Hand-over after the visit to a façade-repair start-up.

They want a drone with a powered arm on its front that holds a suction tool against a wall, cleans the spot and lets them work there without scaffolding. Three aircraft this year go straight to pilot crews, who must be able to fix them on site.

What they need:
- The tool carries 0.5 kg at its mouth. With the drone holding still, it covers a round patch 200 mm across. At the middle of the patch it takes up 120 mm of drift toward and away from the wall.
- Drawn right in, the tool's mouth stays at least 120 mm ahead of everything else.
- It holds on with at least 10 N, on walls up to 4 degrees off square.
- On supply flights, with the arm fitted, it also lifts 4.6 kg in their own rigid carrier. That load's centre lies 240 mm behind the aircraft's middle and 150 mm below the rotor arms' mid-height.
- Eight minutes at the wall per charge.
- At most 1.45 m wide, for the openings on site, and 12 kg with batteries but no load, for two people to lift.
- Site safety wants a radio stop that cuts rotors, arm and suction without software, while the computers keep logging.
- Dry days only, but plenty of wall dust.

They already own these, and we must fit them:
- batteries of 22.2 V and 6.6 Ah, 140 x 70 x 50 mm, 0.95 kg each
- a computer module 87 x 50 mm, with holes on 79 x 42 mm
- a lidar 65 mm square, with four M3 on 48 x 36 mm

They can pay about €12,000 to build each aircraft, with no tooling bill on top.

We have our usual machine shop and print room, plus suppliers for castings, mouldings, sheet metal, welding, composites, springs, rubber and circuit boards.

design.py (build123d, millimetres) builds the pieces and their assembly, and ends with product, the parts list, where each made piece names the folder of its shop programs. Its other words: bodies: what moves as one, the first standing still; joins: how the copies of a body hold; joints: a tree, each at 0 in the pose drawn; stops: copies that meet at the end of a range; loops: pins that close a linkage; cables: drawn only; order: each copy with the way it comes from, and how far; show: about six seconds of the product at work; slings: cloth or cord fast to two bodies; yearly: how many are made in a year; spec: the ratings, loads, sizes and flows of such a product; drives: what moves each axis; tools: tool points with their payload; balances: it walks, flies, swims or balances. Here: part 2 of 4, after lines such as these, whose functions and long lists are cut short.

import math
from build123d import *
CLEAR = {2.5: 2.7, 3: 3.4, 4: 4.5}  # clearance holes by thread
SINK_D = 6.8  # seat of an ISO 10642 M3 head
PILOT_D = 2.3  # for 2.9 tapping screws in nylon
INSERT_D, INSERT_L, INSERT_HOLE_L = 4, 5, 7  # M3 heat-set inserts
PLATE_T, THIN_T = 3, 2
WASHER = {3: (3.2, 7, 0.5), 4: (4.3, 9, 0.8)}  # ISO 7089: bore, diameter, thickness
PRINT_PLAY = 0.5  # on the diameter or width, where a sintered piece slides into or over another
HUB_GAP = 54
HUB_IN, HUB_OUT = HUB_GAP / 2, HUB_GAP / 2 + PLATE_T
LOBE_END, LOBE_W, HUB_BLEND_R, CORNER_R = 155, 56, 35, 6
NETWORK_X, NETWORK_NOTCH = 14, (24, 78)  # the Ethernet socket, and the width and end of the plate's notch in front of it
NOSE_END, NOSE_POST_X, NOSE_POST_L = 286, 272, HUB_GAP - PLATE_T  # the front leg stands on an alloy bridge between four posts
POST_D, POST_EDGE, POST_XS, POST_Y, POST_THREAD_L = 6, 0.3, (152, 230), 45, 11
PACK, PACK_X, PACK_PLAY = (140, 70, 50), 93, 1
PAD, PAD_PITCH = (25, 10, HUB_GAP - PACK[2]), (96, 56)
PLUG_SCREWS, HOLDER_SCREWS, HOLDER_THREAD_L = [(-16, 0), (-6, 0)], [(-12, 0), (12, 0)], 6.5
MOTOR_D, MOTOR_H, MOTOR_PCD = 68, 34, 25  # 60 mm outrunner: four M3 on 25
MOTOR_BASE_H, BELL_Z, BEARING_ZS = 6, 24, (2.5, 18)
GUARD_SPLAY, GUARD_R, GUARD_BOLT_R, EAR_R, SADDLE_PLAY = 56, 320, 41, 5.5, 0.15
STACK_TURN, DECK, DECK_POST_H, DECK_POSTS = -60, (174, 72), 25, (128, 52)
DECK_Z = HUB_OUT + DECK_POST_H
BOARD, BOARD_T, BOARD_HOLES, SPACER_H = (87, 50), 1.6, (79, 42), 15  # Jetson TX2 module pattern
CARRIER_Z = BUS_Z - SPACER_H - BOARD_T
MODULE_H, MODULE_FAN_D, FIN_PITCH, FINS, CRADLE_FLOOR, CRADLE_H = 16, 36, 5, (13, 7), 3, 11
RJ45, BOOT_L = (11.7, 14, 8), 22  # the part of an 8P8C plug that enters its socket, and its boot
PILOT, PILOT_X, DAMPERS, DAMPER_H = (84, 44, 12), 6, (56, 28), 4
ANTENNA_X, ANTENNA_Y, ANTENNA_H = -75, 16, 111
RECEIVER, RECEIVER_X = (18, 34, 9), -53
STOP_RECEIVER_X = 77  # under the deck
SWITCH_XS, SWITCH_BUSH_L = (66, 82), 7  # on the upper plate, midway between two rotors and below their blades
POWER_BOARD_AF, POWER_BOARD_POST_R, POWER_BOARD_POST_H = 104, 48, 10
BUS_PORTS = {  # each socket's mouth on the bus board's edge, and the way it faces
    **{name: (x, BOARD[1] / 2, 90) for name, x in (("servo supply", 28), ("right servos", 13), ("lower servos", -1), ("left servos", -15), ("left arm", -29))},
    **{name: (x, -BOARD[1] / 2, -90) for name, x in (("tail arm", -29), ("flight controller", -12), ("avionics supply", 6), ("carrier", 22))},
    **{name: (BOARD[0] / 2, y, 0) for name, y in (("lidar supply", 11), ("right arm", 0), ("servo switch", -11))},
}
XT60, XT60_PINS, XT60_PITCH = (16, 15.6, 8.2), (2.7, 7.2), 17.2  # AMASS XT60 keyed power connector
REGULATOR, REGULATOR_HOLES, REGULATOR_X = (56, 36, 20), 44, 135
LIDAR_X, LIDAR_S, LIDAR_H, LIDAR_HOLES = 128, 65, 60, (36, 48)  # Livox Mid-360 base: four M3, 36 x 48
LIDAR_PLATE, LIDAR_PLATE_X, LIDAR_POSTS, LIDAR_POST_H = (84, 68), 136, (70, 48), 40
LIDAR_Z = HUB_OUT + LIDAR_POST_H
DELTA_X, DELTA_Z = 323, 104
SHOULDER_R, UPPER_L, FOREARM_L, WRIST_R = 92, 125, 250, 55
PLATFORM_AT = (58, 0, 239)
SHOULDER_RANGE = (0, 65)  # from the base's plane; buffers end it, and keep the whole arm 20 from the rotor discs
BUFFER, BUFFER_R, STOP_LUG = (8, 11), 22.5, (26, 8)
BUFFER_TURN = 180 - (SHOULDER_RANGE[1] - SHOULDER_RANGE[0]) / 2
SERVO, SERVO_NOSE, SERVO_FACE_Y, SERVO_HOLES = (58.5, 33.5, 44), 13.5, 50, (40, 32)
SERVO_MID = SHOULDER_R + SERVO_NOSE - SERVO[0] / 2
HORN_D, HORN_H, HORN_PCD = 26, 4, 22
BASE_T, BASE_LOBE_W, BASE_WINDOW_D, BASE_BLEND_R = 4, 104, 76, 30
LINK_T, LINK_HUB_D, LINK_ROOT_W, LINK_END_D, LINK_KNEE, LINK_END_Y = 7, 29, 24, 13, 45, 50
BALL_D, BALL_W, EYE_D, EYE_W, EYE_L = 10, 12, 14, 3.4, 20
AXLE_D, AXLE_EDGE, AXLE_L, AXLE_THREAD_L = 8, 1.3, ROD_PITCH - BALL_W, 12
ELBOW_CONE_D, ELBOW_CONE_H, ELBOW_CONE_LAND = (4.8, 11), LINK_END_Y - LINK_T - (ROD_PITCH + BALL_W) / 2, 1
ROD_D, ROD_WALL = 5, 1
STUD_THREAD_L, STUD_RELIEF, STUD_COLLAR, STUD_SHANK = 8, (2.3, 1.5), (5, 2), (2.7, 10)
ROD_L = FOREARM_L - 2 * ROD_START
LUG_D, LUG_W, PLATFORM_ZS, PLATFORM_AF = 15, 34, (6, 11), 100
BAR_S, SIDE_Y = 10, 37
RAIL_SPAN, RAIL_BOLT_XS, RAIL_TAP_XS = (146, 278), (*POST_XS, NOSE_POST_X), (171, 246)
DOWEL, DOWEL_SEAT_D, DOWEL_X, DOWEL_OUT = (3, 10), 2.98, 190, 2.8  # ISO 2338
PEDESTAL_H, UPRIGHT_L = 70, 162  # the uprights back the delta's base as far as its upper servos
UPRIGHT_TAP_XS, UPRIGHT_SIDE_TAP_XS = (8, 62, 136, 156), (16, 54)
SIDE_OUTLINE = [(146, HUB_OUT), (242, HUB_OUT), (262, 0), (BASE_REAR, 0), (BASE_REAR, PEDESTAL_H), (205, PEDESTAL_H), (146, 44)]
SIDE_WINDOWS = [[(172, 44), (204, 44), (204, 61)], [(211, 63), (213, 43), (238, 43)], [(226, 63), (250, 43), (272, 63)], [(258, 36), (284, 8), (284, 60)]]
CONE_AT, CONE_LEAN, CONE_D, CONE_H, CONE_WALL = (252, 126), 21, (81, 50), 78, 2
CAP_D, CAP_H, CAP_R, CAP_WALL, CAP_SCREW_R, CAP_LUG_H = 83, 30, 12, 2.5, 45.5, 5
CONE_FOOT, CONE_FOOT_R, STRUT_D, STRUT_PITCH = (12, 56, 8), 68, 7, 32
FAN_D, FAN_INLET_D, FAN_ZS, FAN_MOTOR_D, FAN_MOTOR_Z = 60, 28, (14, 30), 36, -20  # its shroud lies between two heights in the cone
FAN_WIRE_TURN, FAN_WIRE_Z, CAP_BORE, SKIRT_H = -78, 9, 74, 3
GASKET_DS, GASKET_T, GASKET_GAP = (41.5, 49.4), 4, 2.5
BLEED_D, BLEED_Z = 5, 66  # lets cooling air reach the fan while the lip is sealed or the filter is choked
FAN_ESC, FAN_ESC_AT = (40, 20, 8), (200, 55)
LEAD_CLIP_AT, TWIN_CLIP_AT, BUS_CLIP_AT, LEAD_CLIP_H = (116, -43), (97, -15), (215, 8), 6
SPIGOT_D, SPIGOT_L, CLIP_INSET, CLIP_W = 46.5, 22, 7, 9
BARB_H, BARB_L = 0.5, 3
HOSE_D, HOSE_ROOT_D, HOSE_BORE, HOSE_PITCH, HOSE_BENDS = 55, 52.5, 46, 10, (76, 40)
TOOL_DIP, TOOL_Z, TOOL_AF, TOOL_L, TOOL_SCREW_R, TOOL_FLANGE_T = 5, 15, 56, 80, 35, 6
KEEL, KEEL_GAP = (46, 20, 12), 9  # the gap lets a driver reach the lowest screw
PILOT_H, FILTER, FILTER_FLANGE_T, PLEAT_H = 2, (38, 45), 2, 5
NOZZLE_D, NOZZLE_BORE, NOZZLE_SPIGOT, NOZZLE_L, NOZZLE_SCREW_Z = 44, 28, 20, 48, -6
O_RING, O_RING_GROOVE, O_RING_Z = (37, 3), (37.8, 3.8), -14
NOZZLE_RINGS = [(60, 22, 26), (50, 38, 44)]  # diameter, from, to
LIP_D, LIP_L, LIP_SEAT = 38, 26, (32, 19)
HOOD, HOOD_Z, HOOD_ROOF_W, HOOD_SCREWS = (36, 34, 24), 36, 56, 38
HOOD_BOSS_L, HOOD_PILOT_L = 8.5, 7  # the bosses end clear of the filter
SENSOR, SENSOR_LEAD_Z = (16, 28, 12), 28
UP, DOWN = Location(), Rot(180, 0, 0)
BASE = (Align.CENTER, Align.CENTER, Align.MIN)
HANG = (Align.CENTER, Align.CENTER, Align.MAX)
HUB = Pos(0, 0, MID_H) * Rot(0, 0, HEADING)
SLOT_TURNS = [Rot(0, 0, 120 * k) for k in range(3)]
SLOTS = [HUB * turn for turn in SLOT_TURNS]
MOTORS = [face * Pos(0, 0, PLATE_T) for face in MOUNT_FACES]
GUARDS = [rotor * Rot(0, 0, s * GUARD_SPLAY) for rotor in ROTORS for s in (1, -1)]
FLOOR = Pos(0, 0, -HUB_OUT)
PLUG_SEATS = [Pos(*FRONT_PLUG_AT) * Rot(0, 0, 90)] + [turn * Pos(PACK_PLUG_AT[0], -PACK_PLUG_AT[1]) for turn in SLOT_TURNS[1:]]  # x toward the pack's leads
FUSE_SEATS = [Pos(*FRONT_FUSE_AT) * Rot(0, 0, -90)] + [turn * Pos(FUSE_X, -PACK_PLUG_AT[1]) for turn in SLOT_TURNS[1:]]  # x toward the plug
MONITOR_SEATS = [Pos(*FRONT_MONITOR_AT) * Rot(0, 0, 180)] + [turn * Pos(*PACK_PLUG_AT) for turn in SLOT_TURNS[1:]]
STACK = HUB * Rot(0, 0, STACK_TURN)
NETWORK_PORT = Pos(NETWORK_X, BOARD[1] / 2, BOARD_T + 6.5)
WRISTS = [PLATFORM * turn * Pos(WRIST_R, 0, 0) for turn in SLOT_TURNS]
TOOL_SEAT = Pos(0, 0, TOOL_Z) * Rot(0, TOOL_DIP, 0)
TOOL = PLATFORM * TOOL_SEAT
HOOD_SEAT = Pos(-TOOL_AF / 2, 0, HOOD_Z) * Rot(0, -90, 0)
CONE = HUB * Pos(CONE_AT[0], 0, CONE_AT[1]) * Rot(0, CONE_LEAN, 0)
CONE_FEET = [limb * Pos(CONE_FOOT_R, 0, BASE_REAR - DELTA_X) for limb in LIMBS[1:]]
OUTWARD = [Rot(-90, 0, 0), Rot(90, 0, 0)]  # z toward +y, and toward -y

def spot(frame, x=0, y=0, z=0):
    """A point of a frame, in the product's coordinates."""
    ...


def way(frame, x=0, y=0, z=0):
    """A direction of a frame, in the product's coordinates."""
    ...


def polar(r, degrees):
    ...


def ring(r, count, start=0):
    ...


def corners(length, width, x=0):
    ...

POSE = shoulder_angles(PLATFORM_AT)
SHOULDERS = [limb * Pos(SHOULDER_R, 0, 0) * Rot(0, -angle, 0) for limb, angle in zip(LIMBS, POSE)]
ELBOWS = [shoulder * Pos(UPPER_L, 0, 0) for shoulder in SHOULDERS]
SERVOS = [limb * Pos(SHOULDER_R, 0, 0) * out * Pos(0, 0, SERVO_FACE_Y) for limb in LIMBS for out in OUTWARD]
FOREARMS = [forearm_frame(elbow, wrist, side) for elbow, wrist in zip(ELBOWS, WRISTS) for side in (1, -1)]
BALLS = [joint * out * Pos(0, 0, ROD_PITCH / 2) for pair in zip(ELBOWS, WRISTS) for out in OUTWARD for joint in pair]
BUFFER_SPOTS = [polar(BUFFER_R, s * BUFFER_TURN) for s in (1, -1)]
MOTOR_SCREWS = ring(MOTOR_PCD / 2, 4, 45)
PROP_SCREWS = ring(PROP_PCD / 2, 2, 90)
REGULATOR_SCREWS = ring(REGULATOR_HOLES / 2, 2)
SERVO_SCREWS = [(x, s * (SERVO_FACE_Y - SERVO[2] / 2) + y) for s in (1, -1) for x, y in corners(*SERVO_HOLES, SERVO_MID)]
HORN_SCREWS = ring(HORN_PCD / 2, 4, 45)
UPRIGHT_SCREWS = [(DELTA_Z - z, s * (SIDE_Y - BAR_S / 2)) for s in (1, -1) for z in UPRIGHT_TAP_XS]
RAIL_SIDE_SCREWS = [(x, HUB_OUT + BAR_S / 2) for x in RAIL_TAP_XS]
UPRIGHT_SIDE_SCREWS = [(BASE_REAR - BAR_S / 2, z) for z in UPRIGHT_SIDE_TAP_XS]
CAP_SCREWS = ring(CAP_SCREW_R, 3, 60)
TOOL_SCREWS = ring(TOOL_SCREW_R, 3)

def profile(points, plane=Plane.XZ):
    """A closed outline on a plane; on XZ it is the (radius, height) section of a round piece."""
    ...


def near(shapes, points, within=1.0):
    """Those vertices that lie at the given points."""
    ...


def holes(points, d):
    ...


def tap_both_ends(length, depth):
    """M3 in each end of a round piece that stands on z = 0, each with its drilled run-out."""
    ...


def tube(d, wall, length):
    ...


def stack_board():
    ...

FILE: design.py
def xt60_key(tight=0):
    with BuildSketch() as key:
        Rectangle(XT60[1] - 2 + tight, XT60[2] - 2 + tight)
        chamfer(key.vertices().group_by(Axis.X)[-1], 2)
    return key.sketch


def make_power_plug():
    with BuildPart() as plug:
        Box(8, *XT60[1:], align=(Align.MIN, Align.CENTER, Align.MIN))
        with BuildSketch(Plane.YZ):
            with Locations((0, XT60[2] / 2)):
                add(xt60_key(0.04))
        extrude(amount=-7.8)
    return plug.part


def make_compute_module():
    with BuildPart() as module:
        extrude(stack_board(), MODULE_H)
        with GridLocations(FIN_PITCH, 1, FINS[0], 1):
            Box(FIN_PITCH / 2, BOARD[1], MODULE_H / 2, align=BASE, mode=Mode.SUBTRACT)
        with GridLocations(1, FIN_PITCH, 1, FINS[1]):
            Box((FINS[0] - 1) * FIN_PITCH, FIN_PITCH / 2, MODULE_H / 2, align=BASE, mode=Mode.SUBTRACT)
        Cylinder(MODULE_FAN_D / 2, MODULE_H / 2 + 1, align=BASE)  # its fan
        Cylinder(MODULE_FAN_D / 2 - 1, 1, align=BASE, mode=Mode.SUBTRACT)
    return module.part


def make_carrier():
    """The module's carrier board, with its Ethernet, USB, HDMI and supply sockets."""
    with BuildPart() as carrier:
        extrude(stack_board(), BOARD_T)
        for x, size in ((NETWORK_X, (16, 20, 13)), (-6, (14, 16, 7)), (-24, (15, 11, 6))):
            with Locations((x, BOARD[1] / 2, BOARD_T)):
                Box(*size, align=(Align.CENTER, Align.MAX, Align.MIN))
        with Locations((BUS_PORTS["carrier"][0], -BOARD[1] / 2, BOARD_T)):
            Box(16, 8, 5, align=(Align.CENTER, Align.MIN, Align.MIN))
        with Locations(NETWORK_PORT):
            Box(*RJ45, align=(Align.CENTER, Align.MAX, Align.CENTER), mode=Mode.SUBTRACT)
    return carrier.part


def make_network_plug():
    with BuildPart() as plug:
        Box(RJ45[0] + 0.04, RJ45[1] - 0.2, RJ45[2] + 0.04, align=(Align.CENTER, Align.MAX, Align.CENTER))
        Box(RJ45[0] + 2, BOOT_L, RJ45[2] + 2, align=(Align.CENTER, Align.MIN, Align.CENTER))
        chamfer(plug.edges().group_by(Axis.Y)[-1], 2)
    return plug.part


def make_flight_controller():
    with BuildPart() as case:
        Box(*PILOT, align=BASE)
        fillet(case.edges().filter_by(Axis.Z), 4)
        chamfer(case.edges().group_by(Axis.Z)[-1], 1)
        with Locations((-10, 0, PILOT[2])):
            with GridLocations(9, 13, 6, 3):
                Box(4.5, 10, 6, mode=Mode.SUBTRACT)
    return case.part


def make_damper():
    with BuildPart() as damper:
        Cylinder(6, DAMPER_H, align=BASE)
    return damper.part


def make_antenna():
    with BuildPart() as antenna:
        revolve(profile([(0, -8), (3, -8), (3, 0), (7, 0), (7, 24), (6, 60), (4.5, ANTENNA_H - 1.5), (3, ANTENNA_H), (0, ANTENNA_H)]))
    return antenna.part


def make_receiver():
    """The radio receiver, with its hinged aerial."""
    with BuildPart() as receiver:
        Box(*RECEIVER, align=BASE)
        chamfer(receiver.edges().group_by(Axis.Z)[-1], 1)
        with Locations(Pos(0, 0, RECEIVER[2] - 3) * Rot(0, -62, 0)):
            Cone(3.5, 1.5, 92, align=BASE)
    return receiver.part


def make_stop_receiver():
    with BuildPart() as receiver:
        Box(*RECEIVER, align=HANG)
        chamfer(receiver.edges().group_by(Axis.Z)[0], 1)
    return receiver.part


def make_regulator():
    with BuildPart() as case:
        Box(*REGULATOR, align=BASE)
        chamfer(case.edges().filter_by(Axis.Z), 2)
        with Locations((0, 0, REGULATOR[2])):
            with GridLocations(1, 5, 1, 6):
                Box(REGULATOR[0], 2.5, 6, mode=Mode.SUBTRACT)
        with Locations(*REGULATOR_SCREWS):
            Cylinder(1.5, 7, align=BASE, mode=Mode.SUBTRACT)
    return case.part


def make_lidar_housing():
    body_h, dome_z = 31, LIDAR_H - 21
    with BuildPart() as housing:
        Box(LIDAR_S, LIDAR_S, body_h, align=BASE)
        fillet(housing.edges().filter_by(Axis.Z), 4)
        chamfer(housing.edges().group_by(Axis.Z)[-1], 3)
        with PolarLocations(LIDAR_S / 2, 3, -90, 270):
            with Locations(*[(0, 6.5 * k, 5) for k in range(-4, 5)]):
                Box(10, 3, body_h, align=BASE, mode=Mode.SUBTRACT)
        with Locations((0, 0, body_h)):
            Cone(26, 23, dome_z - body_h, align=BASE)
        with Locations(Pos(-LIDAR_S / 2, 0, 15) * Rot(0, -90, 0)):
            Cylinder(8, 8, align=BASE)  # M12 socket and plug
            Cylinder(6.5, 36, align=BASE)
        with Locations(*corners(*LIDAR_HOLES)):
            Cylinder(1.5, 5, align=BASE, mode=Mode.SUBTRACT)
    return housing.part


def make_lidar_dome():
    with BuildPart() as dome:
        with Locations((0, 0, LIDAR_H - 21)):
            Sphere(21, arc_size1=0, align=BASE)
    return dome.part


def make_toggle_switch():
    with BuildPart() as switch:
        Box(13, 8, 10, align=HANG)
        Box(10, 0.8, 15, align=HANG)
        Cylinder(3, SWITCH_BUSH_L, align=BASE)
        Cone(1.2, 1.6, 17, align=BASE)
    return switch.part


def make_arming_button():
    with BuildPart() as button:
        Cylinder(4.75, 10, align=HANG)
        Box(6, 0.6, 15, align=HANG)
        Cylinder(3, SWITCH_BUSH_L, align=BASE)
        Cylinder(2, 12, align=BASE)
    return button.part


# ======== Pedestal and delta


def make_pedestal_side():
    with BuildPart() as side:
        with BuildSketch() as outline:
            Polygon(*SIDE_OUTLINE, align=None)
            fillet(near(outline.vertices(), [SIDE_OUTLINE[k] for k in (1, 2, 5, 6)]), 3)
            for window in SIDE_WINDOWS:
                Polygon(*window, align=None, mode=Mode.SUBTRACT)
                fillet(near(outline.vertices(), window), 2)
            holes(RAIL_SIDE_SCREWS + UPRIGHT_SIDE_SCREWS, CLEAR[3])
        extrude(amount=PLATE_T / 2, both=True)
    return side.part


def square_bar(span, upright_xs, upright_d, cross_xs, dowel_xs=()):
    """A bar along x, with upright holes, M3 across, and reamed seats for dowels."""
    with BuildPart() as bar:
        with Locations((sum(span) / 2, 0, 0)):
            Box(span[1] - span[0], BAR_S, BAR_S)
        with Locations(*[(x, 0) for x in upright_xs]):
            Hole(upright_d / 2)
        for x in dowel_xs:
            with Locations((x, 0)):
                Hole(DOWEL_SEAT_D / 2)
        with Locations(*[Pos(x, 0, 0) * OUTWARD[0] for x in cross_xs]):
            Cylinder(1.5, BAR_S, mode=Mode.SUBTRACT)
    return bar.part


def make_pedestal_rail():
    return square_bar(RAIL_SPAN, RAIL_BOLT_XS, CLEAR[3], RAIL_TAP_XS, [DOWEL_X])


def make_pedestal_upright():
    return square_bar((0, UPRIGHT_L), UPRIGHT_TAP_XS, 3, UPRIGHT_SIDE_TAP_XS)


def make_delta_base():
    end = SHOULDER_R + SERVO_NOSE
    with BuildPart() as base:
        with BuildSketch() as outline:
            with PolarLocations(0, 3):
                Rectangle(end, BASE_LOBE_W, align=(Align.MIN, Align.CENTER))
            fillet([v for v in outline.vertices() if math.hypot(v.X, v.Y) > end], CORNER_R)
            fillet([v for v in outline.vertices() if math.hypot(v.X, v.Y) < SERVO_MID], BASE_BLEND_R)
            holes([(0, 0)], BASE_WINDOW_D)
            with Locations(*SLOT_TURNS):
                holes(SERVO_SCREWS, CLEAR[2.5])
            with Locations(*SLOT_TURNS[1:]):
                holes([(CONE_FOOT_R, 0)], CLEAR[3])
        extrude(amount=BASE_T)
        with Locations(*[(x, y, BASE_T) for x, y in UPRIGHT_SCREWS]):
            CounterSinkHole(CLEAR[3] / 2, SINK_D / 2, counter_sink_angle=90)
    return base.part


SERVO_TAPS = [Pos(x - SHOULDER_R, s * SERVO[1] / 2, z - SERVO[2] / 2) * out for s, out in zip((1, -1), OUTWARD) for x, z in corners(*SERVO_HOLES, SERVO_MID)]
SERVO_TAPS += [Pos(x, y) for x, y in BUFFER_SPOTS]


def make_servo_case():
    with BuildPart() as case:
        with Locations((SERVO_MID - SHOULDER_R, 0, 0)):
            Box(*SERVO, align=HANG)
            chamfer(case.edges().filter_by(Axis.Z), 2.5)
        with BuildSketch(Plane.XY.offset(-11), Plane.XY.offset(10.4 - SERVO[2])):  # seams of the three shells
            with Locations((SERVO_MID - SHOULDER_R, 0)):
                Rectangle(SERVO[0] + 2, SERVO[1] + 2)
                RectangleRounded(SERVO[0] - 1, SERVO[1] - 1, 5, mode=Mode.SUBTRACT)
        extrude(amount=0.6, mode=Mode.SUBTRACT)
        with Locations(*corners(SERVO[0] - 8, SERVO[1] - 8, SERVO_MID - SHOULDER_R)):
            Cylinder(2.3, 1, align=HANG, mode=Mode.SUBTRACT)  # the case's corner bolts
        Cylinder(5, 12, align=HANG, mode=Mode.SUBTRACT)
        with Locations(*SERVO_TAPS):
            Cylinder(1.25, 6, align=HANG, mode=Mode.SUBTRACT)
    return case.part


def make_stop_buffer():
    return tube(BUFFER[0], (BUFFER[0] - CLEAR[2.5]) / 2, BUFFER[1])


def make_servo_horn():
    with BuildPart() as horn:
        revolve(profile([(0, -11.9), (4.97, -11.9), (4.97, 0.2), (HORN_D / 2, 0.2), (HORN_D / 2, HORN_H), (4, HORN_H), (4, HORN_H + 2), (0, HORN_H + 2)]))
        with Locations(*[(x, y, HORN_H) for x, y in HORN_SCREWS]):
            Cylinder(1.25, HORN_H, align=HANG, mode=Mode.SUBTRACT)
    return horn.part


def make_upper_link():
    """Lies on the horn at z = 0; its far end is cranked inward, and carries the elbow's ball. The buffer stands between its two lugs."""
    out = LINK_END_Y - SERVO_FACE_Y - HORN_H
    end = UPPER_L - LINK_END_D
    with BuildPart() as link:
        with BuildSketch(Plane.XY.offset(out - LINK_T)):
            with BuildLine():
                lean = math.degrees(math.asin((LINK_ROOT_W - LINK_END_D) / 2 / UPPER_L))
                hub, tip = Vector(polar(LINK_ROOT_W / 2, 90 - lean)), Vector(polar(LINK_END_D / 2, 90 - lean)) + (UPPER_L, 0)
                Line(hub, tip)
                ThreePointArc(tip, (UPPER_L + LINK_END_D / 2, 0), (tip.X, -tip.Y))
                Line((tip.X, -tip.Y), (hub.X, -hub.Y))
                Line((hub.X, -hub.Y), hub)
            make_face()
            Circle(LINK_HUB_D / 2)
            for s in (1, -1):
                with Locations(Rot(0, 0, s * BUFFER_TURN) * Pos(0, -s * (BUFFER[0] + STOP_LUG[1]) / 2)):
                    RectangleRounded(*STOP_LUG, 1.5, align=(Align.MIN, Align.CENTER))
        extrude(amount=2 * LINK_T - out)
        crank = [(-LINK_HUB_D, 0), (LINK_KNEE, 0), (end, out - LINK_T), (UPPER_L + LINK_END_D, out - LINK_T), (UPPER_L + LINK_END_D, out), (end, out), (LINK_KNEE, LINK_T), (-LINK_HUB_D, LINK_T)]
        extrude(profile(crank), LINK_HUB_D, both=True, mode=Mode.INTERSECT)
        with Locations((UPPER_L, 0, out)):
            Hole(CLEAR[3] / 2)
        with Locations(*[(x, y, LINK_T) for x, y in HORN_SCREWS]):
            Hole(CLEAR[2.5] / 2)
        with Locations(DOWN):
            CounterSinkHole(4 + PRINT_PLAY / 2, 4.7, counter_sink_angle=90)
    return link.part


def make_elbow_cone():
    """Spreads the elbow screw's clamp from the ball's small face over the nylon link."""
    narrow, wide = (d / 2 for d in ELBOW_CONE_D)
    with BuildPart() as cone:
        revolve(profile([(0, 0), (wide, 0), (wide, ELBOW_CONE_LAND), (narrow, ELBOW_CONE_H), (0, ELBOW_CONE_H)]))
        Hole(WASHER[3][0] / 2)
    return cone.part


def make_axle():
    with BuildPart() as axle:
        Cylinder(AXLE_D / 2, AXLE_L, align=BASE)
        chamfer(axle.edges().filter_by(GeomType.CIRCLE), AXLE_EDGE)
        tap_both_ends(AXLE_L, AXLE_THREAD_L)
    return axle.part


def make_joint_ball():
    with BuildPart() as ball:
        Sphere(BALL_D / 2)
        Cylinder(2.15, BALL_W)
        Hole(1.55)
    return ball.part


def make_joint_eye():
    with BuildPart() as eye:
        Cylinder(EYE_D / 2, EYE_W)
        revolve(profile([(EYE_D / 2 - 1, 0), (EYE_D / 2 - 1, 1.6), (EYE_L - 9, 3), (EYE_L, 3), (EYE_L, 0)], Plane.XY), Axis.X)
        Sphere(BALL_D / 2 + 0.03, mode=Mode.SUBTRACT)
        with Locations(Pos(EYE_L, 0, 0) * Rot(0, 90, 0)):
            Cylinder(1.5, STUD_THREAD_L + 1.5, align=HANG, mode=Mode.SUBTRACT)
    return eye.part


def make_rod_stud():
    """M3 toward the ball link, a collar, and a shank that is bonded into the rod."""
    (collar_d, collar_l), (shank_d, shank_l), (relief_d, relief_w) = STUD_COLLAR, STUD_SHANK, STUD_RELIEF
    end = collar_l + shank_l
    with BuildPart() as stud:
        revolve(profile([(0, -STUD_THREAD_L), (1.1, -STUD_THREAD_L), (1.5, 0.4 - STUD_THREAD_L), (1.5, -relief_w), (relief_d / 2, -relief_w), (relief_d / 2, 0), (collar_d / 2, 0), (collar_d / 2, collar_l),
                         (shank_d / 2, collar_l), (shank_d / 2, end - 0.3), (shank_d / 2 - 0.3, end), (0, end)]))
    return stud.part


def make_forearm_rod():
    return tube(ROD_D, ROD_WALL, ROD_L)


def make_platform():
    rear, front = PLATFORM_ZS
    with BuildPart() as platform:
        with BuildSketch(Plane.XY.offset(rear)) as web:
            RegularPolygon(PLATFORM_AF / 2 - 6, 6, major_radius=False, rotation=30)
            fillet(web.vertices(), CORNER_R)
        extrude(amount=front - rear)
        with Locations((0, 0, rear)):
            Cylinder(TOOL_SCREW_R + 6, TOOL_Z, align=BASE)
        with Locations(TOOL_SEAT):
            Cylinder(PLATFORM_AF, TOOL_Z, align=BASE, mode=Mode.SUBTRACT)
            Cylinder(TOOL_AF / 2 - 3 - PRINT_PLAY / 2, PILOT_H, align=BASE)  # the tool body's pilot
        with BuildSketch(*[Plane(turn * Plane.XZ.location) for turn in SLOT_TURNS]):
            with Locations((WRIST_R, 0)):
                Circle(LUG_D / 2)
            Polygon((WRIST_R - 15, rear), (WRIST_R - 5, -4), (WRIST_R + 4, 6), (WRIST_R - 4, front), (WRIST_R - 15, front), align=None)
        extrude(amount=LUG_W / 2, both=True)
        with Locations((0, 0, rear)):
            Cylinder(SPIGOT_D / 2, SPIGOT_L - BARB_L, align=HANG)
        with Locations((0, 0, rear - SPIGOT_L)):
            Cone(SPIGOT_D / 2 - 0.8, SPIGOT_D / 2 + BARB_H, BARB_L, align=BASE)
        Hole(SPIGOT_D / 2 - 2.5)
        with Locations(*[turn * Pos(WRIST_R, 0, 0) * OUTWARD[0] for turn in SLOT_TURNS]):
            Cylinder(AXLE_D / 2 + 0.15, AXLE_L, mode=Mode.SUBTRACT)
        with Locations(*[TOOL_SEAT * Pos(x, y) for x, y in TOOL_SCREWS]):
            Cylinder(INSERT_D / 2, 2 * INSERT_HOLE_L, align=HANG, mode=Mode.SUBTRACT)
    return platform.part


# ======== Tool, hose and fan


def make_tool_body():
    """The dust cup: its rib presses the filter's flange and gasket onto the platform's pilot."""
    with BuildPart() as body:
        with BuildSketch() as section:
            RegularPolygon(TOOL_AF / 2, 8, major_radius=False, rotation=22.5)
            fillet(section.vertices(), 4)
        extrude(amount=TOOL_L)
        chamfer(body.edges().group_by(Axis.Z)[-1], 2.5)
        with BuildSketch():
            with PolarLocations(TOOL_SCREW_R - 5, 3):
                SlotCenterToCenter(10, 12)
            holes(TOOL_SCREWS, CLEAR[3])
        extrude(amount=TOOL_FLANGE_T)
        length, width, depth = KEEL
        with BuildSketch(Plane.XZ):
            with Locations((TOOL_AF / 2, TOOL_FLANGE_T)):
                RectangleRounded(2 * depth, length, 4, align=(Align.CENTER, Align.MIN))
        extrude(amount=width / 2, both=True)
        with Locations((TOOL_AF / 2, 0, TOOL_FLANGE_T)):
            Box(depth, KEEL_GAP, length, align=(Align.MIN, Align.CENTER, Align.MIN), mode=Mode.SUBTRACT)
        room, bore, seat, rib = TOOL_AF / 2 - 3, NOZZLE_D / 2 - 1 + PRINT_PLAY / 2, TOOL_L - NOZZLE_SPIGOT, PILOT_H + GASKET_GAP + FILTER_FLANGE_T
        revolve(profile([(0, 0), (room + 0.5, 0), (room, 0.5), (room, rib), (room - 3, rib), (room - 3, rib + 2), (room, rib + 4), (room, seat - 4), (bore, seat), (bore, TOOL_L - 0.5), (bore + 0.5, TOOL_L), (0, TOOL_L)]), mode=Mode.SUBTRACT)
        with Locations(Pos(0, 0, TOOL_L + NOZZLE_SCREW_Z) * OUTWARD[0]):
            Cylinder(CLEAR[3] / 2, TOOL_AF, mode=Mode.SUBTRACT)
        with Locations(*[HOOD_SEAT * Pos(x, y) for x, y in ring(HOOD_SCREWS / 2, 2)]):
            Cylinder(3.5, HOOD_BOSS_L, align=HANG)
            Cylinder(PILOT_D / 2, HOOD_PILOT_L, align=HANG, mode=Mode.SUBTRACT)
    return body.part


def make_filter():
    """A cartridge with a closed end; the air passes from outside in."""
    r, length, flange = FILTER[0] / 2, FILTER[1], GASKET_DS[1] / 2
    with BuildPart() as cartridge:
        revolve(profile([(r - PLEAT_H, 0), (flange, 0), (flange, FILTER_FLANGE_T), (r, FILTER_FLANGE_T), (r, length), (0, length), (0, length - FILTER_FLANGE_T), (r - PLEAT_H, length - FILTER_FLANGE_T)]))
    return cartridge.part


def make_nozzle_seal():
    with BuildPart() as seal:
        Torus(sum(O_RING) / 2, O_RING[1] / 2)
    return seal.part


def make_nozzle():
    bore, spigot, seat, tip = NOZZLE_BORE / 2, NOZZLE_D / 2 - 1, LIP_SEAT[0] / 2, NOZZLE_L + LIP_SEAT[1]
    with BuildPart() as nozzle:
        revolve(profile([(bore + 1, -NOZZLE_SPIGOT), (spigot - 0.6, -NOZZLE_SPIGOT), (spigot, 0.6 - NOZZLE_SPIGOT), (spigot, 0), (NOZZLE_D / 2 + 2, 0), (NOZZLE_D / 2, 4),
                         (NOZZLE_D / 2, NOZZLE_L), (seat, NOZZLE_L), (seat, tip - 0.6), (seat - 0.6, tip),
                         (bore, tip), (bore, NOZZLE_L - 4), (NOZZLE_D / 2 - 3, NOZZLE_L - 10), (NOZZLE_D / 2 - 3, 6), (bore + 1, 0)]))
        for d, start, end in NOZZLE_RINGS:
            revolve(profile([(NOZZLE_D / 2 - 1, start), (d / 2 - 1, start), (d / 2, start + 1), (d / 2, end - 1), (d / 2 - 1, end), (NOZZLE_D / 2 - 1, end)]))
        d, start, end = NOZZLE_RINGS[0]
        with BuildSketch(Plane.XY.offset(start + 1)):
            with PolarLocations(d / 2, 2, -20):
                SlotOverall(12, 10)  # finger tabs
        extrude(amount=end - start - 2)
        d, start, end = NOZZLE_RINGS[1]
        with BuildSketch(Plane.XY.offset(start + 1)):
            with Locations(polar(d / 2, 190)):
                SlotOverall(10, 7, rotation=190)  # the front ring's tab
        extrude(amount=end - start - 2)
        with BuildSketch(Plane.XZ):
            with Locations((O_RING_GROOVE[0] / 2, O_RING_Z)):
                Rectangle(O_RING[1], O_RING_GROOVE[1], align=(Align.MIN, Align.CENTER))
        revolve(mode=Mode.SUBTRACT)
        with Locations(Pos(0, 0, NOZZLE_SCREW_Z) * OUTWARD[0]):
            Cylinder(PILOT_D / 2, NOZZLE_D, mode=Mode.SUBTRACT)
    return nozzle.part


def make_lip():
    """Bonded at its foot only: the sponge gives along its seat, and so closes on a wall that is up to 10 degrees off square."""
    r, seat = LIP_D / 2, LIP_SEAT[0] / 2 + 0.05
    with BuildPart() as lip:
        revolve(profile([(seat, 0), (r, 0), (r, LIP_L - 3), (r - 1, LIP_L), (seat, LIP_L)]))
    return lip.part


def make_sensor_hood():
    high, wide, long = HOOD
    with BuildPart() as hood:
        with BuildSketch():
            SlotCenterToCenter(HOOD_SCREWS, 12)
            holes(ring(HOOD_SCREWS / 2, 2), CLEAR[3])
        extrude(amount=3)
        Box(long, wide, high, align=BASE)
        with Locations((0, 0, high)):
            Box(long + 4, HOOD_ROOF_W, 2.5, align=HANG)
        fillet(hood.edges().filter_by(Axis.Z).filter_by(lambda e: abs(e.center().Y) > wide / 2 - 1), 2)
        with Locations((2.5, 0, 3)):
            Box(long - 1, wide - 5, high - 5.5, align=BASE, mode=Mode.SUBTRACT)
        for z, d in ((high / 2, CLEAR[3]), (SENSOR_LEAD_Z, 5)):
            with Locations(Pos(0, 0, z) * Rot(0, -90, 0)):
                Cylinder(d / 2, long, align=BASE, mode=Mode.SUBTRACT)
    return hood.part


def make_range_sensor():
    with BuildPart() as sensor:
        Box(*SENSOR, align=BASE)
        with Locations((0, 7, SENSOR[2]), (0, -7, SENSOR[2])):
            Cylinder(5, 4, align=BASE)
        Cylinder(1.5, 7, align=BASE, mode=Mode.SUBTRACT)
    return sensor.part


def make_cone():
    wide, narrow = (d / 2 for d in CONE_D)
    spigot, top = SPIGOT_D / 2, CONE_H + SPIGOT_L
    seat, shelf, skirt = (FAN_D + PRINT_PLAY) / 2, FAN_ZS[1] + GASKET_GAP, (CAP_BORE - PRINT_PLAY) / 2
    feet = [CONE.inverse() * foot for foot in CONE_FEET]
    with BuildPart() as cone:
        revolve(profile([(0, -SKIRT_H), (skirt - 0.5, -SKIRT_H), (skirt, 0.5 - SKIRT_H), (skirt, 0), (wide, 0), (narrow, CONE_H), (spigot, CONE_H), (spigot, top - BARB_L), (spigot + BARB_H, top - BARB_L), (spigot - 0.8, top), (0, top)]))
        with Locations(*[(x, y) for x, y in CAP_SCREWS]):
            Cylinder(4, 9, align=BASE)
        with PolarLocations(CAP_SCREW_R - 5, 3, 60):
            Box(10, 8, 9, align=BASE)
        for foot in feet:
            with BuildSketch(Plane(foot)):
                SlotOverall(CONE_FOOT[1], CONE_FOOT[0], rotation=90)
            extrude(amount=-CONE_FOOT[2])
            for end in (1, -1):
                start = spot(foot, 0, end * STRUT_PITCH / 2, -CONE_FOOT[2] / 2 - 1)
                stop = Vector(0, 0, max(start.Z - 8, 14))
                with Locations(Plane(start, z_dir=stop - start)):
                    Cylinder(STRUT_D / 2, (stop - start).length - 10, align=BASE)
        revolve(profile([(0, -SKIRT_H), (skirt - CONE_WALL, -SKIRT_H), (skirt - CONE_WALL, FAN_ZS[0]), (seat, FAN_ZS[0] + 8), (seat, shelf), (FAN_INLET_D / 2 + 2, shelf), (FAN_INLET_D / 2 + 2, shelf + 2.5),
                         (seat, shelf + 4), (spigot - CONE_WALL - 0.5, CONE_H), (spigot - CONE_WALL - 0.5, top), (0, top)]), mode=Mode.SUBTRACT)
        with Locations(*CAP_SCREWS):
            Cylinder(PILOT_D / 2, 9, align=BASE, mode=Mode.SUBTRACT)
        with Locations(*feet):
            Cylinder(INSERT_D / 2, INSERT_HOLE_L, align=HANG, mode=Mode.SUBTRACT)
        with BuildSketch(Plane(Rot(0, 0, FAN_WIRE_TURN) * Pos(0, 0, FAN_WIRE_Z) * Plane.YZ.location)):
            SlotOverall(10, 4)  # for the three leads, on the exhaust side of the gasket
        extrude(amount=wide + 1, mode=Mode.SUBTRACT)
        with Locations(Pos(0, 0, BLEED_Z) * Rot(0, 90, 0)):
            Cylinder(BLEED_D / 2, wide, align=BASE, mode=Mode.SUBTRACT)
    return cone.part


def make_cone_cap():
    with BuildPart() as cap:
        Cylinder(CAP_D / 2, CAP_H, align=HANG)
        fillet(cap.edges().sort_by(Axis.Z)[0], CAP_R)
        with BuildSketch():
            with PolarLocations(CAP_SCREW_R - 3, 3, 60):
                SlotCenterToCenter(6, 8)
            holes(CAP_SCREWS, CLEAR[3])
        extrude(amount=-CAP_LUG_H)
        with BuildSketch(Plane.XZ) as room:
            Rectangle(CAP_BORE / 2, CAP_H - CAP_WALL, align=(Align.MIN, Align.MAX))
            fillet(room.vertices().group_by(Axis.X)[-1].sort_by(Axis.Y)[0], CAP_R - 4)
        revolve(mode=Mode.SUBTRACT)
        with BuildSketch(Plane.XY.offset(-CAP_H)):  # exhaust grille
            for k in range(-3, 4):
                with Locations((8 * k, 0)):
                    SlotOverall(2 * math.sqrt((CAP_D / 2 - CAP_R) ** 2 - (8 * k) ** 2), 5.5, rotation=90)
        extrude(amount=CAP_WALL + 1, mode=Mode.SUBTRACT)
        with Locations((12, 0, -CAP_H), (-12, 0, -CAP_H)):  # ribs on two bars of the grille carry the fan's motor
            Box(2.4, CAP_D / 2, CAP_H + FAN_MOTOR_Z, align=BASE)
    return cap.part


def make_fan_gasket():
    """Squeezed by a good third, it seals the fan's shroud or the filter's flange, and holds it."""
    with BuildPart() as gasket:
        with BuildSketch():
            Circle(GASKET_DS[1] / 2)
            Circle(GASKET_DS[0] / 2, mode=Mode.SUBTRACT)
        extrude(amount=GASKET_T)
    return gasket.part


def make_fan_duct():
    """Shroud, diffuser and motor: the air enters at the eye, toward the hose, and leaves past the motor."""
    r, eye, motor, (low, high) = FAN_D / 2, FAN_INLET_D / 2, FAN_MOTOR_D / 2, FAN_ZS
    with BuildPart() as duct:
        revolve(profile([(eye, high), (r - 0.5, high), (r, high - 0.5), (r, low), (r - 1.5, low), (r - 1.5, high - 2), (eye, high - 2)]))
        revolve(profile([(0, FAN_MOTOR_Z), (motor, FAN_MOTOR_Z), (motor, low + 3), (2.5, low + 3), (2.5, 0), (0, 0)]))
        with PolarLocations(motor - 1, 6):
            with Locations((0, 0, low)):
                Box(r - motor, 1.5, 3, align=(Align.MIN, Align.CENTER, Align.MIN))
    return duct.part


def make_fan_rotor():
    """A radial impeller with seven swept blades."""
    r, back = FAN_D / 2 - 8, FAN_ZS[0] + 3.3
    with BuildPart() as rotor:
        revolve(profile([(0, 0.1), (2.47, 0.1), (2.47, back), (r, back), (r, back + 1), (4, back + 1), (0, back + 6)]))
        with BuildSketch(Plane.XY.offset(back)):
            with PolarLocations(r - 6, 7):
                Rectangle(12, 0.8, rotation=40)
        extrude(amount=FAN_ZS[1] - 2.4 - back)
    return rotor.part


def make_fan_controller():
    with BuildPart() as case:
        Box(*FAN_ESC, align=BASE)
        fillet(case.edges().group_by(Axis.Z)[-1], 2.5)
    return case.part


def make_lead_clip(width, cores):
    with BuildPart() as clip:
        Box(8, width, LEAD_CLIP_H + 4, align=BASE)
        chamfer(clip.edges().group_by(Axis.Z)[-1], 0.8)
        for y, d, _ in cores:
            with Locations(Pos(0, y, LEAD_CLIP_H) * Rot(0, 90, 0)):
                Cylinder(d / 2, 8, mode=Mode.SUBTRACT)
    return clip.part

def hose_path():
    """From the cone's spigot over the delta's base and down to the platform's, in the hub's x-z plane."""
    first, last = HOSE_BENDS
    lean = Vector(polar(1, 90 - CONE_LEAN))
    start = Vector(CONE_AT) + lean * CONE_H
    end = Vector(DELTA_X + PLATFORM_AT[2] + PLATFORM_ZS[0], DELTA_Z - PLATFORM_AT[0])
    with BuildLine() as path:
        Line(start, start + lean * SPIGOT_L)
        crown = start + lean * SPIGOT_L + Vector(lean.Y, 1 - lean.X) * first
        fall = end.X - SPIGOT_L - last
        RadiusArc(start + lean * SPIGOT_L, crown, first)
        RadiusArc(crown, (fall, crown.Y - fall + crown.X), fall - crown.X)
        Line((fall, crown.Y - fall + crown.X), (fall, end.Y + last))
        RadiusArc((fall, end.Y + last), end - (SPIGOT_L, 0), -last)
        Line(end - (SPIGOT_L, 0), end)
    return Plane.XZ * Wire(path.edges())


def make_hose():
    """Plain ends, eight sections to each corrugation between them, and a smooth bore."""
    path = hose_path()
    free = path.length - 2 * SPIGOT_L
    steps = 8 * round(free / HOSE_PITCH)
    folds = [(SPIGOT_L + free * k / steps, HOSE_ROOT_D + (HOSE_D - HOSE_ROOT_D) * math.sin(math.pi * k / 8) ** 2) for k in range(steps + 1)]
    outside = [(0, HOSE_ROOT_D), *folds, (path.length, HOSE_ROOT_D)]
    inside = [(s, HOSE_BORE) for s, _ in (outside[0], *folds[::8], outside[-1])]

    def section(s, d):
        return Wire.make_circle(d / 2, Plane(path @ (s / path.length), (0, 1, 0), path % (s / path.length)))

    skins = [Solid.make_loft([section(*row) for row in rows], ruled=True) for rows in (outside, inside)]
    ends = [Face(section(*outside[k]), [section(*inside[k])]) for k in (0, -1)]
    with BuildPart() as hose:
        add(Solid(Shell([f for skin in skins for f in skin.faces() if f.geom_type != GeomType.PLANE] + ends)).fix(), clean=False)
    return hose.part


def make_hose_clip():
    r = HOSE_ROOT_D / 2 - 0.2  # drawn tight
    with BuildPart() as clip:
        revolve(profile([(r, -CLIP_W / 2), (r + 0.8, -CLIP_W / 2), (r + 0.8, CLIP_W / 2), (r, CLIP_W / 2)]))
        with Locations(Pos(0, -r - 4.2, 0) * Rot(0, 90, 0)):
            Cylinder(3.8, 14)
        with BuildSketch(Plane.YZ.offset(7)):
            with Locations((-r - 4.2, 0)):
                RegularPolygon(3, 6, major_radius=False)
        extrude(amount=4)
    return clip.part


# ======== Fasteners


def hexagon(across_flats, z=0):
    with BuildSketch(Plane.XY.offset(z)) as sketch:
        RegularPolygon(across_flats / 2, 6, major_radius=False)
    return sketch.sketch


def screw(d, length, head, key):
    """A shank below z = 0 under a head given by its section, with a hexagon socket."""
    top = head[-1][1]
    with BuildPart() as piece:
        revolve(profile([(0, -length), (0.38 * d, -length), (d / 2, 0.12 * d - length), *head, (0, top)]))
        extrude(hexagon(key, top), -0.42 * d, mode=Mode.SUBTRACT)
    return piece.part


def make_cap_screw(d, length):  # ISO 4762
    r, key = {2.5: (2.25, 2), 3: (2.75, 2.5), 4: (3.5, 3)}[d]
    return screw(d, length, [(d / 2, 0), (r, 0), (r, 0.9 * d), (0.9 * r, d)], key)


def make_button_screw(d, length):  # ISO 7380
    r, high, key = {2.5: (2.35, 1.4, 1.5), 3: (2.85, 1.65, 2), 4: (3.8, 2.2, 2.5)}[d]
    return screw(d, length, [(d / 2, 0), (r, 0), (r, 0.15 * high), (0.8 * r, 0.6 * high), (0.45 * r, high)], key)


def make_sunk_screw(length):  # ISO 10642 M3
    return screw(3, length, [(1.5, -1.86), (3.36, 0)], 2)


def make_tapping_screw(length):
    with BuildPart() as piece:
        revolve(profile([(0, -length), (0.3, -length), (1.45, 2.3 - length), (1.45, 0), (2.75, 0), (2.75, 1.4), (1.8, 2.4), (0, 2.4)]))
        with Locations(Pos(0, 0, 2.4), Pos(0, 0, 2.4) * Rot(0, 0, 90)):
            Box(2.8, 0.6, 1.3, align=HANG, mode=Mode.SUBTRACT)
    return piece.part


def make_nut(d):  # ISO 10511 M3 and M4, ISO 4035 M6
    flats, high, total = {3: (5.5, 2.4, 4), 4: (7, 3.2, 5), 6: (10, 3, 3)}[d]
    with BuildPart() as nut:
        extrude(hexagon(flats), high)
        Cylinder(0.46 * flats, total, align=BASE)
        Hole(d / 2)
    return nut.part


def make_washer(d):
    bore, across, thick = WASHER[d]
    return tube(across, (across - bore) / 2, thick)


def make_dowel():
    with BuildPart() as dowel:
        Cylinder(DOWEL[0] / 2, DOWEL[1], align=BASE)
        chamfer(dowel.edges().filter_by(GeomType.CIRCLE), 0.3)
    return dowel.part


def make_insert():
    with BuildPart() as insert:
        Cylinder(INSERT_D / 2, INSERT_L, align=HANG)
        Hole(1.5)
    return insert.part


def make_standoff(length, bore=3):
    return tube(POST_D, (POST_D - bore) / 2, length)


def at(frame, points, z=0, turn=UP):
    """A place at each point of a pattern."""
    return [frame * Pos(x, y, z) * turn for x, y in points]


def each(frames, points, z=0, turn=UP):
    return [place for frame in frames for place in at(frame, points, z, turn)]


def both_faces(frames, points, z):
    """Above and below each point of a pattern, facing outward."""
    return [place * side * Pos(0, 0, z) for place in each(frames, points) for side in (UP, DOWN)]


PEDESTAL_SIDES = [HUB * Pos(0, s * (SIDE_Y + PLATE_T / 2), 0) * Rot(90, 0, 0) for s in (1, -1)]  # z points to the right
PACK_MID = PACK_X + PACK[0] / 2
PACKS = [slot * Pos(PACK_MID, 0, z - HUB_IN) for slot, z in zip(SLOTS, (0, PAD[2], PAD[2]))]  # the front pack has its pads above it, the others below
PADS = at(HUB, corners(*PAD_PITCH, PACK_MID), HUB_IN, DOWN) + each(SLOTS[1:], corners(*PAD_PITCH, PACK_MID), -HUB_IN)
HOLDERS = {name: [HUB * FLOOR * seat for seat in seats] for name, seats in (("plug", PLUG_SEATS), ("fuse", FUSE_SEATS), ("monitor", MONITOR_SEATS))}
BRIDGE_TOP = PLATE_T - HUB_IN
BUFFERS = [servo * Pos(*BUFFER_SPOTS[k % 2]) for k, servo in enumerate(SERVOS)]
NETWORK_PLUG = STACK * Pos(0, 0, CARRIER_Z) * NETWORK_PORT
STOP_RECEIVER = STACK * Pos(STOP_RECEIVER_X, 0, DECK_Z)
GUARD_BOLTS = [guard * Pos(GUARD_BOLT_R, 0, 0) * OUTWARD[k % 2] for k, guard in enumerate(GUARDS)]  # across the lugs, heads toward the arm
LIDAR = HUB * Pos(LIDAR_X, 0, LIDAR_Z + PLATE_T)
DECK_TOP = STACK * Pos(0, 0, DECK_Z + THIN_T)
SERVO_REGULATOR = HUB * Pos(REGULATOR_X, 0, HUB_OUT)
FAN_CONTROLLER = HUB * Pos(FAN_ESC_AT[0], -SIDE_Y - PLATE_T, FAN_ESC_AT[1]) * OUTWARD[1]
TWIN_CLIP = HUB * Pos(*TWIN_CLIP_AT, HUB_OUT)
BUS_CLIP = HUB * Pos(*BUS_CLIP_AT, HUB_OUT)
LEAD_CLIP = HUB * Pos(*LEAD_CLIP_AT, HUB_OUT)
HOOD_FRAME = TOOL * HOOD_SEAT
SENSOR_FRAME = HOOD_FRAME * Pos(3 - HOOD[2] / 2, 0, HOOD[0] / 2) * Rot(0, 90, 0)

# ======== The product


def some(name, *numbers):
    return [f"{name}-{n}" for n in numbers]


def first(name, count):
    return some(name, *range(1, count + 1))


def share(name, count, k):
    """The k-th set of so many copies, from k = 0."""
    return some(name, *range(count * k + 1, count * (k + 1) + 1))


def made(name, material, finish):
    return {name: {"folder": name.lower().replace(" ", "_"), "material": material, "finish": finish}}


def bought(name, what, finish, material, grams, **more):
    return {name: {"bought": what, "finish": finish, "material": material, "grams": grams, **more}}


def standard(what, *names):
    return {name: {"bought": what, "finish": "brass" if "INSERT" in what else "stainless steel"} for name in names}


def thread(d, frame, depth, male=False):
    """A coarse thread that runs from a frame's origin down its z axis."""
    return {"male": male, "d": d, "pitch": {2.5: 0.45, 3: 0.5, 6: 1}[d], "from": list(spot(frame)), "to": list(spot(frame, z=-depth))}


def end_threads(length, depth):
    return [thread(3, Pos(0, 0, length), depth), thread(3, DOWN, depth)]


def holder_threads(points):
    return [thread(3, place, HOLDER_THREAD_L) for place in at(UP, points)]


def put(copies, frame=HUB, direction=(0, 0, 1), travel=80):
    """An assembly step: the copies come from a direction of a frame."""
    return {"put": copies, "from": list(way(frame, *direction)), "travel": travel}


def pair(these, those, how):
    return [[a, b, how] for a, b in zip(these, those)]


CARBON = ("phenolic laminate", "#1d1e21 plastic")
THIN_TUBE = ("aluminium 7075-T6", "#1c1d20 anodised")
NYLON = ("PA12", "#232427 plastic")
YELLOW = ("PETG", "#f5b50f plastic")
BLACK_ALLOY = ("aluminium 6061-T6", "#1c1d20 anodised")
GREY_ALLOY = ("aluminium 6061-T6", "#474c58 anodised")
MOTOR = "brushless outrunner motor 6008, 240 rpm/V, 22.2 V 40 A"
PROPELLER = "folding propeller 22 x 6 inch"
CONTROLLER = "brushless speed controller, 6 cells, 40 A, with current telemetry"
SMART_SERVO = "smart servo 12 V, 152:1, 7.3 N m stall, RS-485, magnetic encoder"
BALL_LINK = "ball link M3, 10 mm ball, high angle"
FAN = "radial vacuum fan 60 mm with brushless motor, 22.2 V 200 W, 0.18 bar sealed"
LASER_SCANNER = "3D lidar 360 x 59 degrees, 9-27 V 6.5 W, Ethernet"

pieces = {
    **made("Lower plate", *CARBON), **made("Upper plate", *CARBON), **made("Slot wall", *CARBON), **made("End wall", *CARBON), **made("Slot gate", *CARBON),
    **made("Motor plate", *CARBON), **made("Deck", *CARBON), **made("Lidar plate", *CARBON), **made("Pedestal side", *CARBON), **made("Delta base", *CARBON),
    **made("Hatch", *CARBON), **made("Guard rod", *THIN_TUBE), **made("Outer rod", *THIN_TUBE), **made("Leg", *THIN_TUBE), **made("Forearm rod", *THIN_TUBE),
    **made("Arm tube", *GREY_ALLOY),
    **made("Motor mount", "aluminium 6061-T6", "#7d7a74 anodised"), **made("Slot post", *BLACK_ALLOY), **made("Nose post", *BLACK_ALLOY),
    **made("Axle", *BLACK_ALLOY), **made("Elbow cone", *BLACK_ALLOY),
    **made("Pedestal rail", *BLACK_ALLOY), **made("Pedestal upright", *BLACK_ALLOY),
    **made("Leg bridge", "aluminium 7075-T6", BLACK_ALLOY[1]), **made("Rod stud", "stainless steel 303", "stainless steel"),
    **made("Guard root", *YELLOW), **made("Guard tip", *YELLOW),
    **made("Leg socket", "PETG", NYLON[1]), **made("Cradle", *NYLON),
    **made("Arm socket", *NYLON), **made("Root plug", *NYLON), **made("Upper link", *NYLON), **made("Platform", *NYLON), **made("Cone cap", *NYLON),
    **made("Tool body", "PA12", "#33373f plastic"), **made("Nozzle", "PA12", "#3a414e plastic"),
    **made("Sensor hood", "PA12", "#1f5fa8 plastic"), **made("Cone", "PA12", "#661428 plastic"),
    **made("Pack pad", "foam", "black foam"), **made("Side pad", "foam", "black foam"), **made("Fan gasket", "foam", "black foam"),
    "Filter gasket": {"folder": "fan_gasket", "material": "foam", "finish": "black foam"},
    **made("Power board", "FR4", "green"), **made("Bus board", "FR4", "green"),
    **bought("Pack", "lithium-polymer battery pack, 6 cells, 22.2 V 6600 mAh 12C, with balance lead and thermistor", "#b4b6b8 plastic", "PVC", 950),
    **bought("Strap", "hook-and-loop battery strap 25 mm", "black fabric", "fabric", 5),
    **bought("Hatch strap", "hook-and-loop strap 25 x 200", "black fabric", "fabric", 5),
    **bought("Pull ribbon", "self-adhesive polyester ribbon 20 mm", "black fabric", "fabric", 0.5),
    **bought("Pack plug", "XT90 keyed anti-spark plug pair, 90 A, in a screw-on holder", "#2b3c86 plastic", "PA6", 20, threads=holder_threads(PLUG_SCREWS)),
    **bought("Cell monitor", "six-cell low-voltage alarm with balance socket and buzzer", "#2b3c86 plastic", "ABS", 6, threads=holder_threads(HOLDER_SCREWS)),
    **bought("Pack fuse", "MIDI fuse 70 A 32 V in a screw-on holder", "black plastic", "PA6", 30, threads=holder_threads(HOLDER_SCREWS)),
    **bought("Controller tie", "cable tie 4.8 x 250", "#d8d8d4 plastic", "PA6", 1.5),
    **bought("Foot", "rubber ferrule for 10 mm tube", "black rubber", "rubber", 2),
    **bought("Grommet", "slit rubber grommet for a 20 mm hole", "black rubber", "rubber", 1),
    **bought("Feed grommet", "rubber grommet for a 22 mm hole", "black rubber", "rubber", 2),
    **bought("Speed controller", CONTROLLER, "#c9cacc paint", "aluminium 6061-T6", 36),
    **bought("Phase plug", CONTROLLER, "#d23a1e plastic", "PVC", 4),
    **bought("Motor base", MOTOR, "#cfd1d4 anodised", "aluminium 6061-T6", 28, threads=[thread(3, place, MOTOR_BASE_H) for place in at(UP, MOTOR_SCREWS, 0, DOWN)]),
    **bought("Motor stator", MOTOR, "copper", "copper", 78),
    **bought("Motor bearing", MOTOR, "steel", "bearing steel 100Cr6", 4),
    **bought("Motor bell", MOTOR, "#cfd1d4 anodised", "aluminium 6061-T6", 26, threads=[thread(3, place, 8) for place in at(UP, PROP_SCREWS, MOTOR_H)]),
    **bought("Magnet ring", MOTOR, "black paint", "mild steel S235", 35),
    **bought("Propeller hub", PROPELLER, "#b4b6ba anodised", "aluminium 6061-T6", 16),
    **bought("Upper blade", PROPELLER, "#2c2d30 plastic", "PA6-GF30", 19),
    **bought("Lower blade", PROPELLER, "#2c2d30 plastic", "PA6-GF30", 19),
    **bought("Power socket", "XT60PW board socket, 60 A", "#e8c020 plastic", "PA6", 4),
    **bought("Power plug", "XT60 cable plug, 60 A", "#e8c020 plastic", "PA6", 4),
    **bought("Servo regulator", "step-down regulator 22.2 V to 12 V 15 A, fused", "aluminium", "aluminium 6061-T6", 70, threads=[thread(3, place, 7) for place in at(UP, REGULATOR_SCREWS, 0, DOWN)]),
    **bought("Carrier board", "carrier board for the compute module, 12 V", "#1f8a3b plastic", "FR4", 41),
    **bought("Compute module", "compute module 87 x 50 with heat sink and fan, 12 V 15 W", "aluminium", "aluminium 6061-T6", 120),
    **bought("Flight controller", "flight controller with inertial unit, 5 V 2 W", "#55575e plastic", "ABS", 35),
    **bought("Damper", "self-adhesive silicone damper 12 x 4", "grey rubber", "silicone", 0.5),
    **bought("Receiver", "radio receiver with aerial, 5 V", "#35373c plastic", "ABS", 15),
    **bought("Stop receiver", "radio stop receiver, 12 V, with a latching relay contact 1 A", "#35373c plastic", "ABS", 12),
    **bought("Network plug", "RJ45 plug with boot", "black plastic", "PC", 3),
    **bought("Antenna", "2.4 GHz antenna on a bulkhead socket", "black plastic", "ABS", 12, threads=[thread(6, UP, 8, True)]),
    **bought("Servo switch", "miniature toggle switch, 3 A, M6 bush", "steel", "stainless steel 304", 4, threads=[thread(6, Pos(0, 0, SWITCH_BUSH_L), SWITCH_BUSH_L, True)]),
    **bought("Arming button", "miniature latching push button, 1 A, M6 bush", "black plastic", "PA6", 3, threads=[thread(6, Pos(0, 0, SWITCH_BUSH_L), SWITCH_BUSH_L, True)]),
    **bought("Lidar housing", LASER_SCANNER, "#6b7890 paint", "aluminium 6061-T6", 245, threads=[thread(3, place, 5) for place in at(UP, corners(*LIDAR_HOLES), 0, DOWN)]),
    **bought("Lidar dome", LASER_SCANNER, "#1428c8 plastic", "PC", 20),
    **bought("Servo case", SMART_SERVO, "#34353a paint", "aluminium 6061-T6", 155, threads=[thread(2.5, place, 6) for place in SERVO_TAPS]),
    **bought("Servo horn", SMART_SERVO, "aluminium", "aluminium 6061-T6", 10, threads=[thread(2.5, place, HORN_H - 0.2) for place in at(UP, HORN_SCREWS, HORN_H)]),
    **bought("Stop buffer", "urethane-coated steel stop 8 x 11, for M2.5", "black rubber", "rubber", 2),
    **bought("Joint ball", BALL_LINK, "steel", "bearing steel 100Cr6", 3.5),
    **bought("Joint eye", BALL_LINK, "black plastic", "PA6-GF30", 1, threads=[thread(3, Pos(EYE_L, 0, 0) * Rot(0, 90, 0), STUD_THREAD_L + 1.5)]),
    **bought("Lip", "closed-cell EPDM sponge suction lip 38 x 32", "#4b515c foam", "foam", 2),
    **bought("Filter", "pleated cartridge filter 38 x 45 with a 49 mm flange", "white fabric", "felt", 8),
    **bought("Range sensor", "time-of-flight range sensor, 7-30 V, RS-485", "black plastic", "ABS", 8, threads=[thread(3, DOWN, 7)]),
    **bought("Fan duct", FAN, "black plastic", "PA6-GF30", 125),
    **bought("Fan rotor", FAN, "black plastic", "PA6-GF30", 20),
    **bought("Fan controller", "brushless speed controller, 6 cells, 20 A", "#8a2028 plastic", "PVC", 18),
    **bought("Lead clip", "self-adhesive cable clamp for three leads to 3 mm", "black plastic", "PA6", 0.5),
    **bought("Bus clip", "self-adhesive cable clamp for three leads of 4.5 mm", "black plastic", "PA6", 1),
    **bought("Twin clip", "self-adhesive cable clamp for two leads of 2.4 mm", "black plastic", "PA6", 0.5),
    **bought("Hose", "polyurethane stretch hose on a wire helix, 46 mm bore, 400 long at rest and 800 drawn out", "#ddd9bd plastic", "TPE", 130, flexible=True),
    **bought("Hose clip", "worm-drive hose clip 40-60", "stainless steel", "stainless steel 304", 16),
    **bought("Board standoff", "round standoff M3 x 10, female", *BLACK_ALLOY[::-1], 0.6, threads=[thread(3, DOWN, POWER_BOARD_POST_H)]),
    **bought("Deck standoff", "round standoff M3 x 25, female", *BLACK_ALLOY[::-1], 1.5, threads=end_threads(DECK_POST_H, 12)),
    **bought("Lidar standoff", "round standoff M3 x 40, female", *BLACK_ALLOY[::-1], 2.5, threads=end_threads(LIDAR_POST_H, 12)),
    **bought("Stack spacer", "plain spacer 3.2 x 6 x 15", "aluminium", "aluminium 6061-T6", 1),
    # Screws in metal threads take medium thread locker.
    **standard("ISO4762 M2.5x8", "Servo screw"),
    **standard("ISO4762 M3x8", "Motor screw", "Cone screw"),
    **standard("ISO4762 M3x10", "Tool screw"),
    **standard("ISO4762 M3x16", "Propeller screw"),
    **standard("ISO4762 M3x20", "Pedestal screw"),
    **standard("ISO4762 M3x25", "Outer bolt"),
    **standard("ISO4762 M3x35", "Elbow screw"),
    **standard("ISO4762 M3x45", "Guard bolt"),
    **standard("ISO4762 M3x60", "Stack bolt"),
    **standard("ISO4762 M4x70", "Socket bolt", "Arm bolt"),
    **standard("ISO7380 M2.5x10", "Horn screw"),
    **standard("ISO7380 M2.5x16", "Buffer screw"),
    **standard("ISO7380 M3x6", "Board screw", "Lidar screw"),
    **standard("ISO7380 M3x8", "Board foot screw", "Deck screw", "Sensor screw"),
    **standard("ISO7380 M3x10", "Lower post screw", "Upper post screw", "Neck screw", "Deck foot screw", "Rail side screw", "Upright side screw"),
    **standard("ISO7380 M3x12", "Bridge post screw", "Bridge leg screw"),
    **standard("ISO7380 M3x20", "Wrist screw"),
    **standard("ISO7380 M4x40", "Tongue bolt"),
    **standard("ISO10642 M3x8", "Leg screw", "Servo regulator screw", "Holder screw"),
    **standard("ISO10642 M3x12", "Lidar foot screw", "Lidar plate screw", "Base screw"),
    **standard("TAPPING 2.9x9.5", "Hood screw"),
    **standard("TAPPING 2.9x13", "Nozzle screw", "Cap screw"),
    **standard("ISO7089 M3", "Guard washer", "Outer washer", "Elbow washer"),
    **standard("ISO7089 M4", "Socket washer", "Arm washer", "Tongue washer"),
    **standard("ISO10511 M3", "Guard nut", "Outer nut", "Stack nut"),
    **standard("ISO10511 M4", "Socket nut", "Arm nut", "Tongue nut"),
    **standard("ISO4035 M6", "Antenna nut", "Switch nut"),
    **standard("ISO2338 3x10", "Rail dowel"),
    "Nozzle seal": {"bought": "ORING 37x3", "finish": "black rubber"},
    **standard("INSERT M3x5", "Leg insert", "Tool insert", "Cone insert"),
}
pieces["Rod stud"]["threads"] = [thread(3, Pos(0, 0, -STUD_RELIEF[1]), STUD_THREAD_L - STUD_RELIEF[1], True)]
pieces["Slot post"]["threads"] = end_threads(HUB_GAP, POST_THREAD_L)
pieces["Nose post"]["threads"] = end_threads(NOSE_POST_L, POST_THREAD_L)
pieces["Axle"]["threads"] = end_threads(AXLE_L, AXLE_THREAD_L)

ROTOR_NAMES = [f"{arm} {level} rotor" for arm in ("left", "tail", "right") for level in ("upper", "lower")]
LIMB_NAMES = ["lower", "left", "right"]
ROD_NAMES = [f"{limb} rod {n}" for limb in LIMB_NAMES for n in (1, 2)]
SPIN = [1, -1] * 3  # upper rotors turn anticlockwise, lower ones clockwise


def blades(k):
    return share(("Upper blade", "Lower blade")[k % 2], 2, k // 2)


bodies = {
    "frame": ["Lower plate-1"],
    **{name: [f"Motor bell-{k + 1}", f"Magnet ring-{k + 1}", f"Propeller hub-{k + 1}", *blades(k), *share("Propeller screw", 2, k)] for k, name in enumerate(ROTOR_NAMES)},
    **{f"{name} upper arm": [*share("Servo horn", 2, k), *share("Upper link", 2, k), *share("Horn screw", 8, k), *share("Elbow screw", 2, k),
                            *share("Elbow washer", 2, k), *share("Elbow cone", 2, k), f"Axle-{k + 1}", *share("Joint ball", 4, k)[::2]]
       for k, name in enumerate(LIMB_NAMES)},
    **{name: [f"Forearm rod-{k + 1}", *share("Rod stud", 2, k), *share("Joint eye", 2, k)] for k, name in enumerate(ROD_NAMES)},
    "platform": ["Platform-1", *share("Axle", 3, 1), *first("Joint ball", 12)[1::2], *first("Wrist screw", 6), *first("Tool insert", 3), "Tool body-1", *first("Tool screw", 3), "Nozzle-1",
                 *first("Nozzle screw", 2), "Lip-1", "Sensor hood-1", *first("Hood screw", 2), "Range sensor-1", "Sensor screw-1", "Hose clip-2",
                 "Filter-1", "Filter gasket-1", "Nozzle seal-1"],
    "fan rotor": ["Fan rotor-1"],
}

SHOULDER_ENDS = [[round(end - angle, 1) for end in SHOULDER_RANGE] for angle in POSE]
BALL_RANGE = {"tilt": [-42, 42], "lean": [-42, 42], "turn": [-120, 120]}
joints = [
    *[{"name": name, "type": "hinge", "on": "frame", "moves": name, "at": spot(motor, z=BEARING_ZS[1]), "axis": [0, 0, 1]} for name, motor in zip(ROTOR_NAMES, MOTORS)],
    *[{"name": f"{name} shoulder", "type": "hinge", "on": "frame", "moves": f"{name} upper arm", "at": spot(shoulder), "axis": way(shoulder, y=-1), "range": ends}
      for name, shoulder, ends in zip(LIMB_NAMES, SHOULDERS, SHOULDER_ENDS)],
    *[{"name": f"{name} elbow", "type": "ball", "on": f"{LIMB_NAMES[k // 2]} upper arm", "moves": name, "at": spot(FOREARMS[k]), "axis": way(ELBOWS[k // 2], y=1), "range": BALL_RANGE} for k, name in enumerate(ROD_NAMES)],
    {"name": "wrist", "type": "ball", "on": ROD_NAMES[0], "moves": "platform", "at": spot(BALLS[1]), "axis": way(WRISTS[0], y=1), "range": BALL_RANGE},
    {"name": "fan", "type": "hinge", "on": "frame", "moves": "fan rotor", "at": spot(CONE), "axis": way(CONE, z=1)},
]
stops = [{"joint": f"{name} shoulder", "at": end, "between": [f"Upper link-{2 * k + 1}", f"Stop buffer-{2 * k + 1}"]} for k, name in enumerate(LIMB_NAMES) for end in SHOULDER_ENDS[k]]
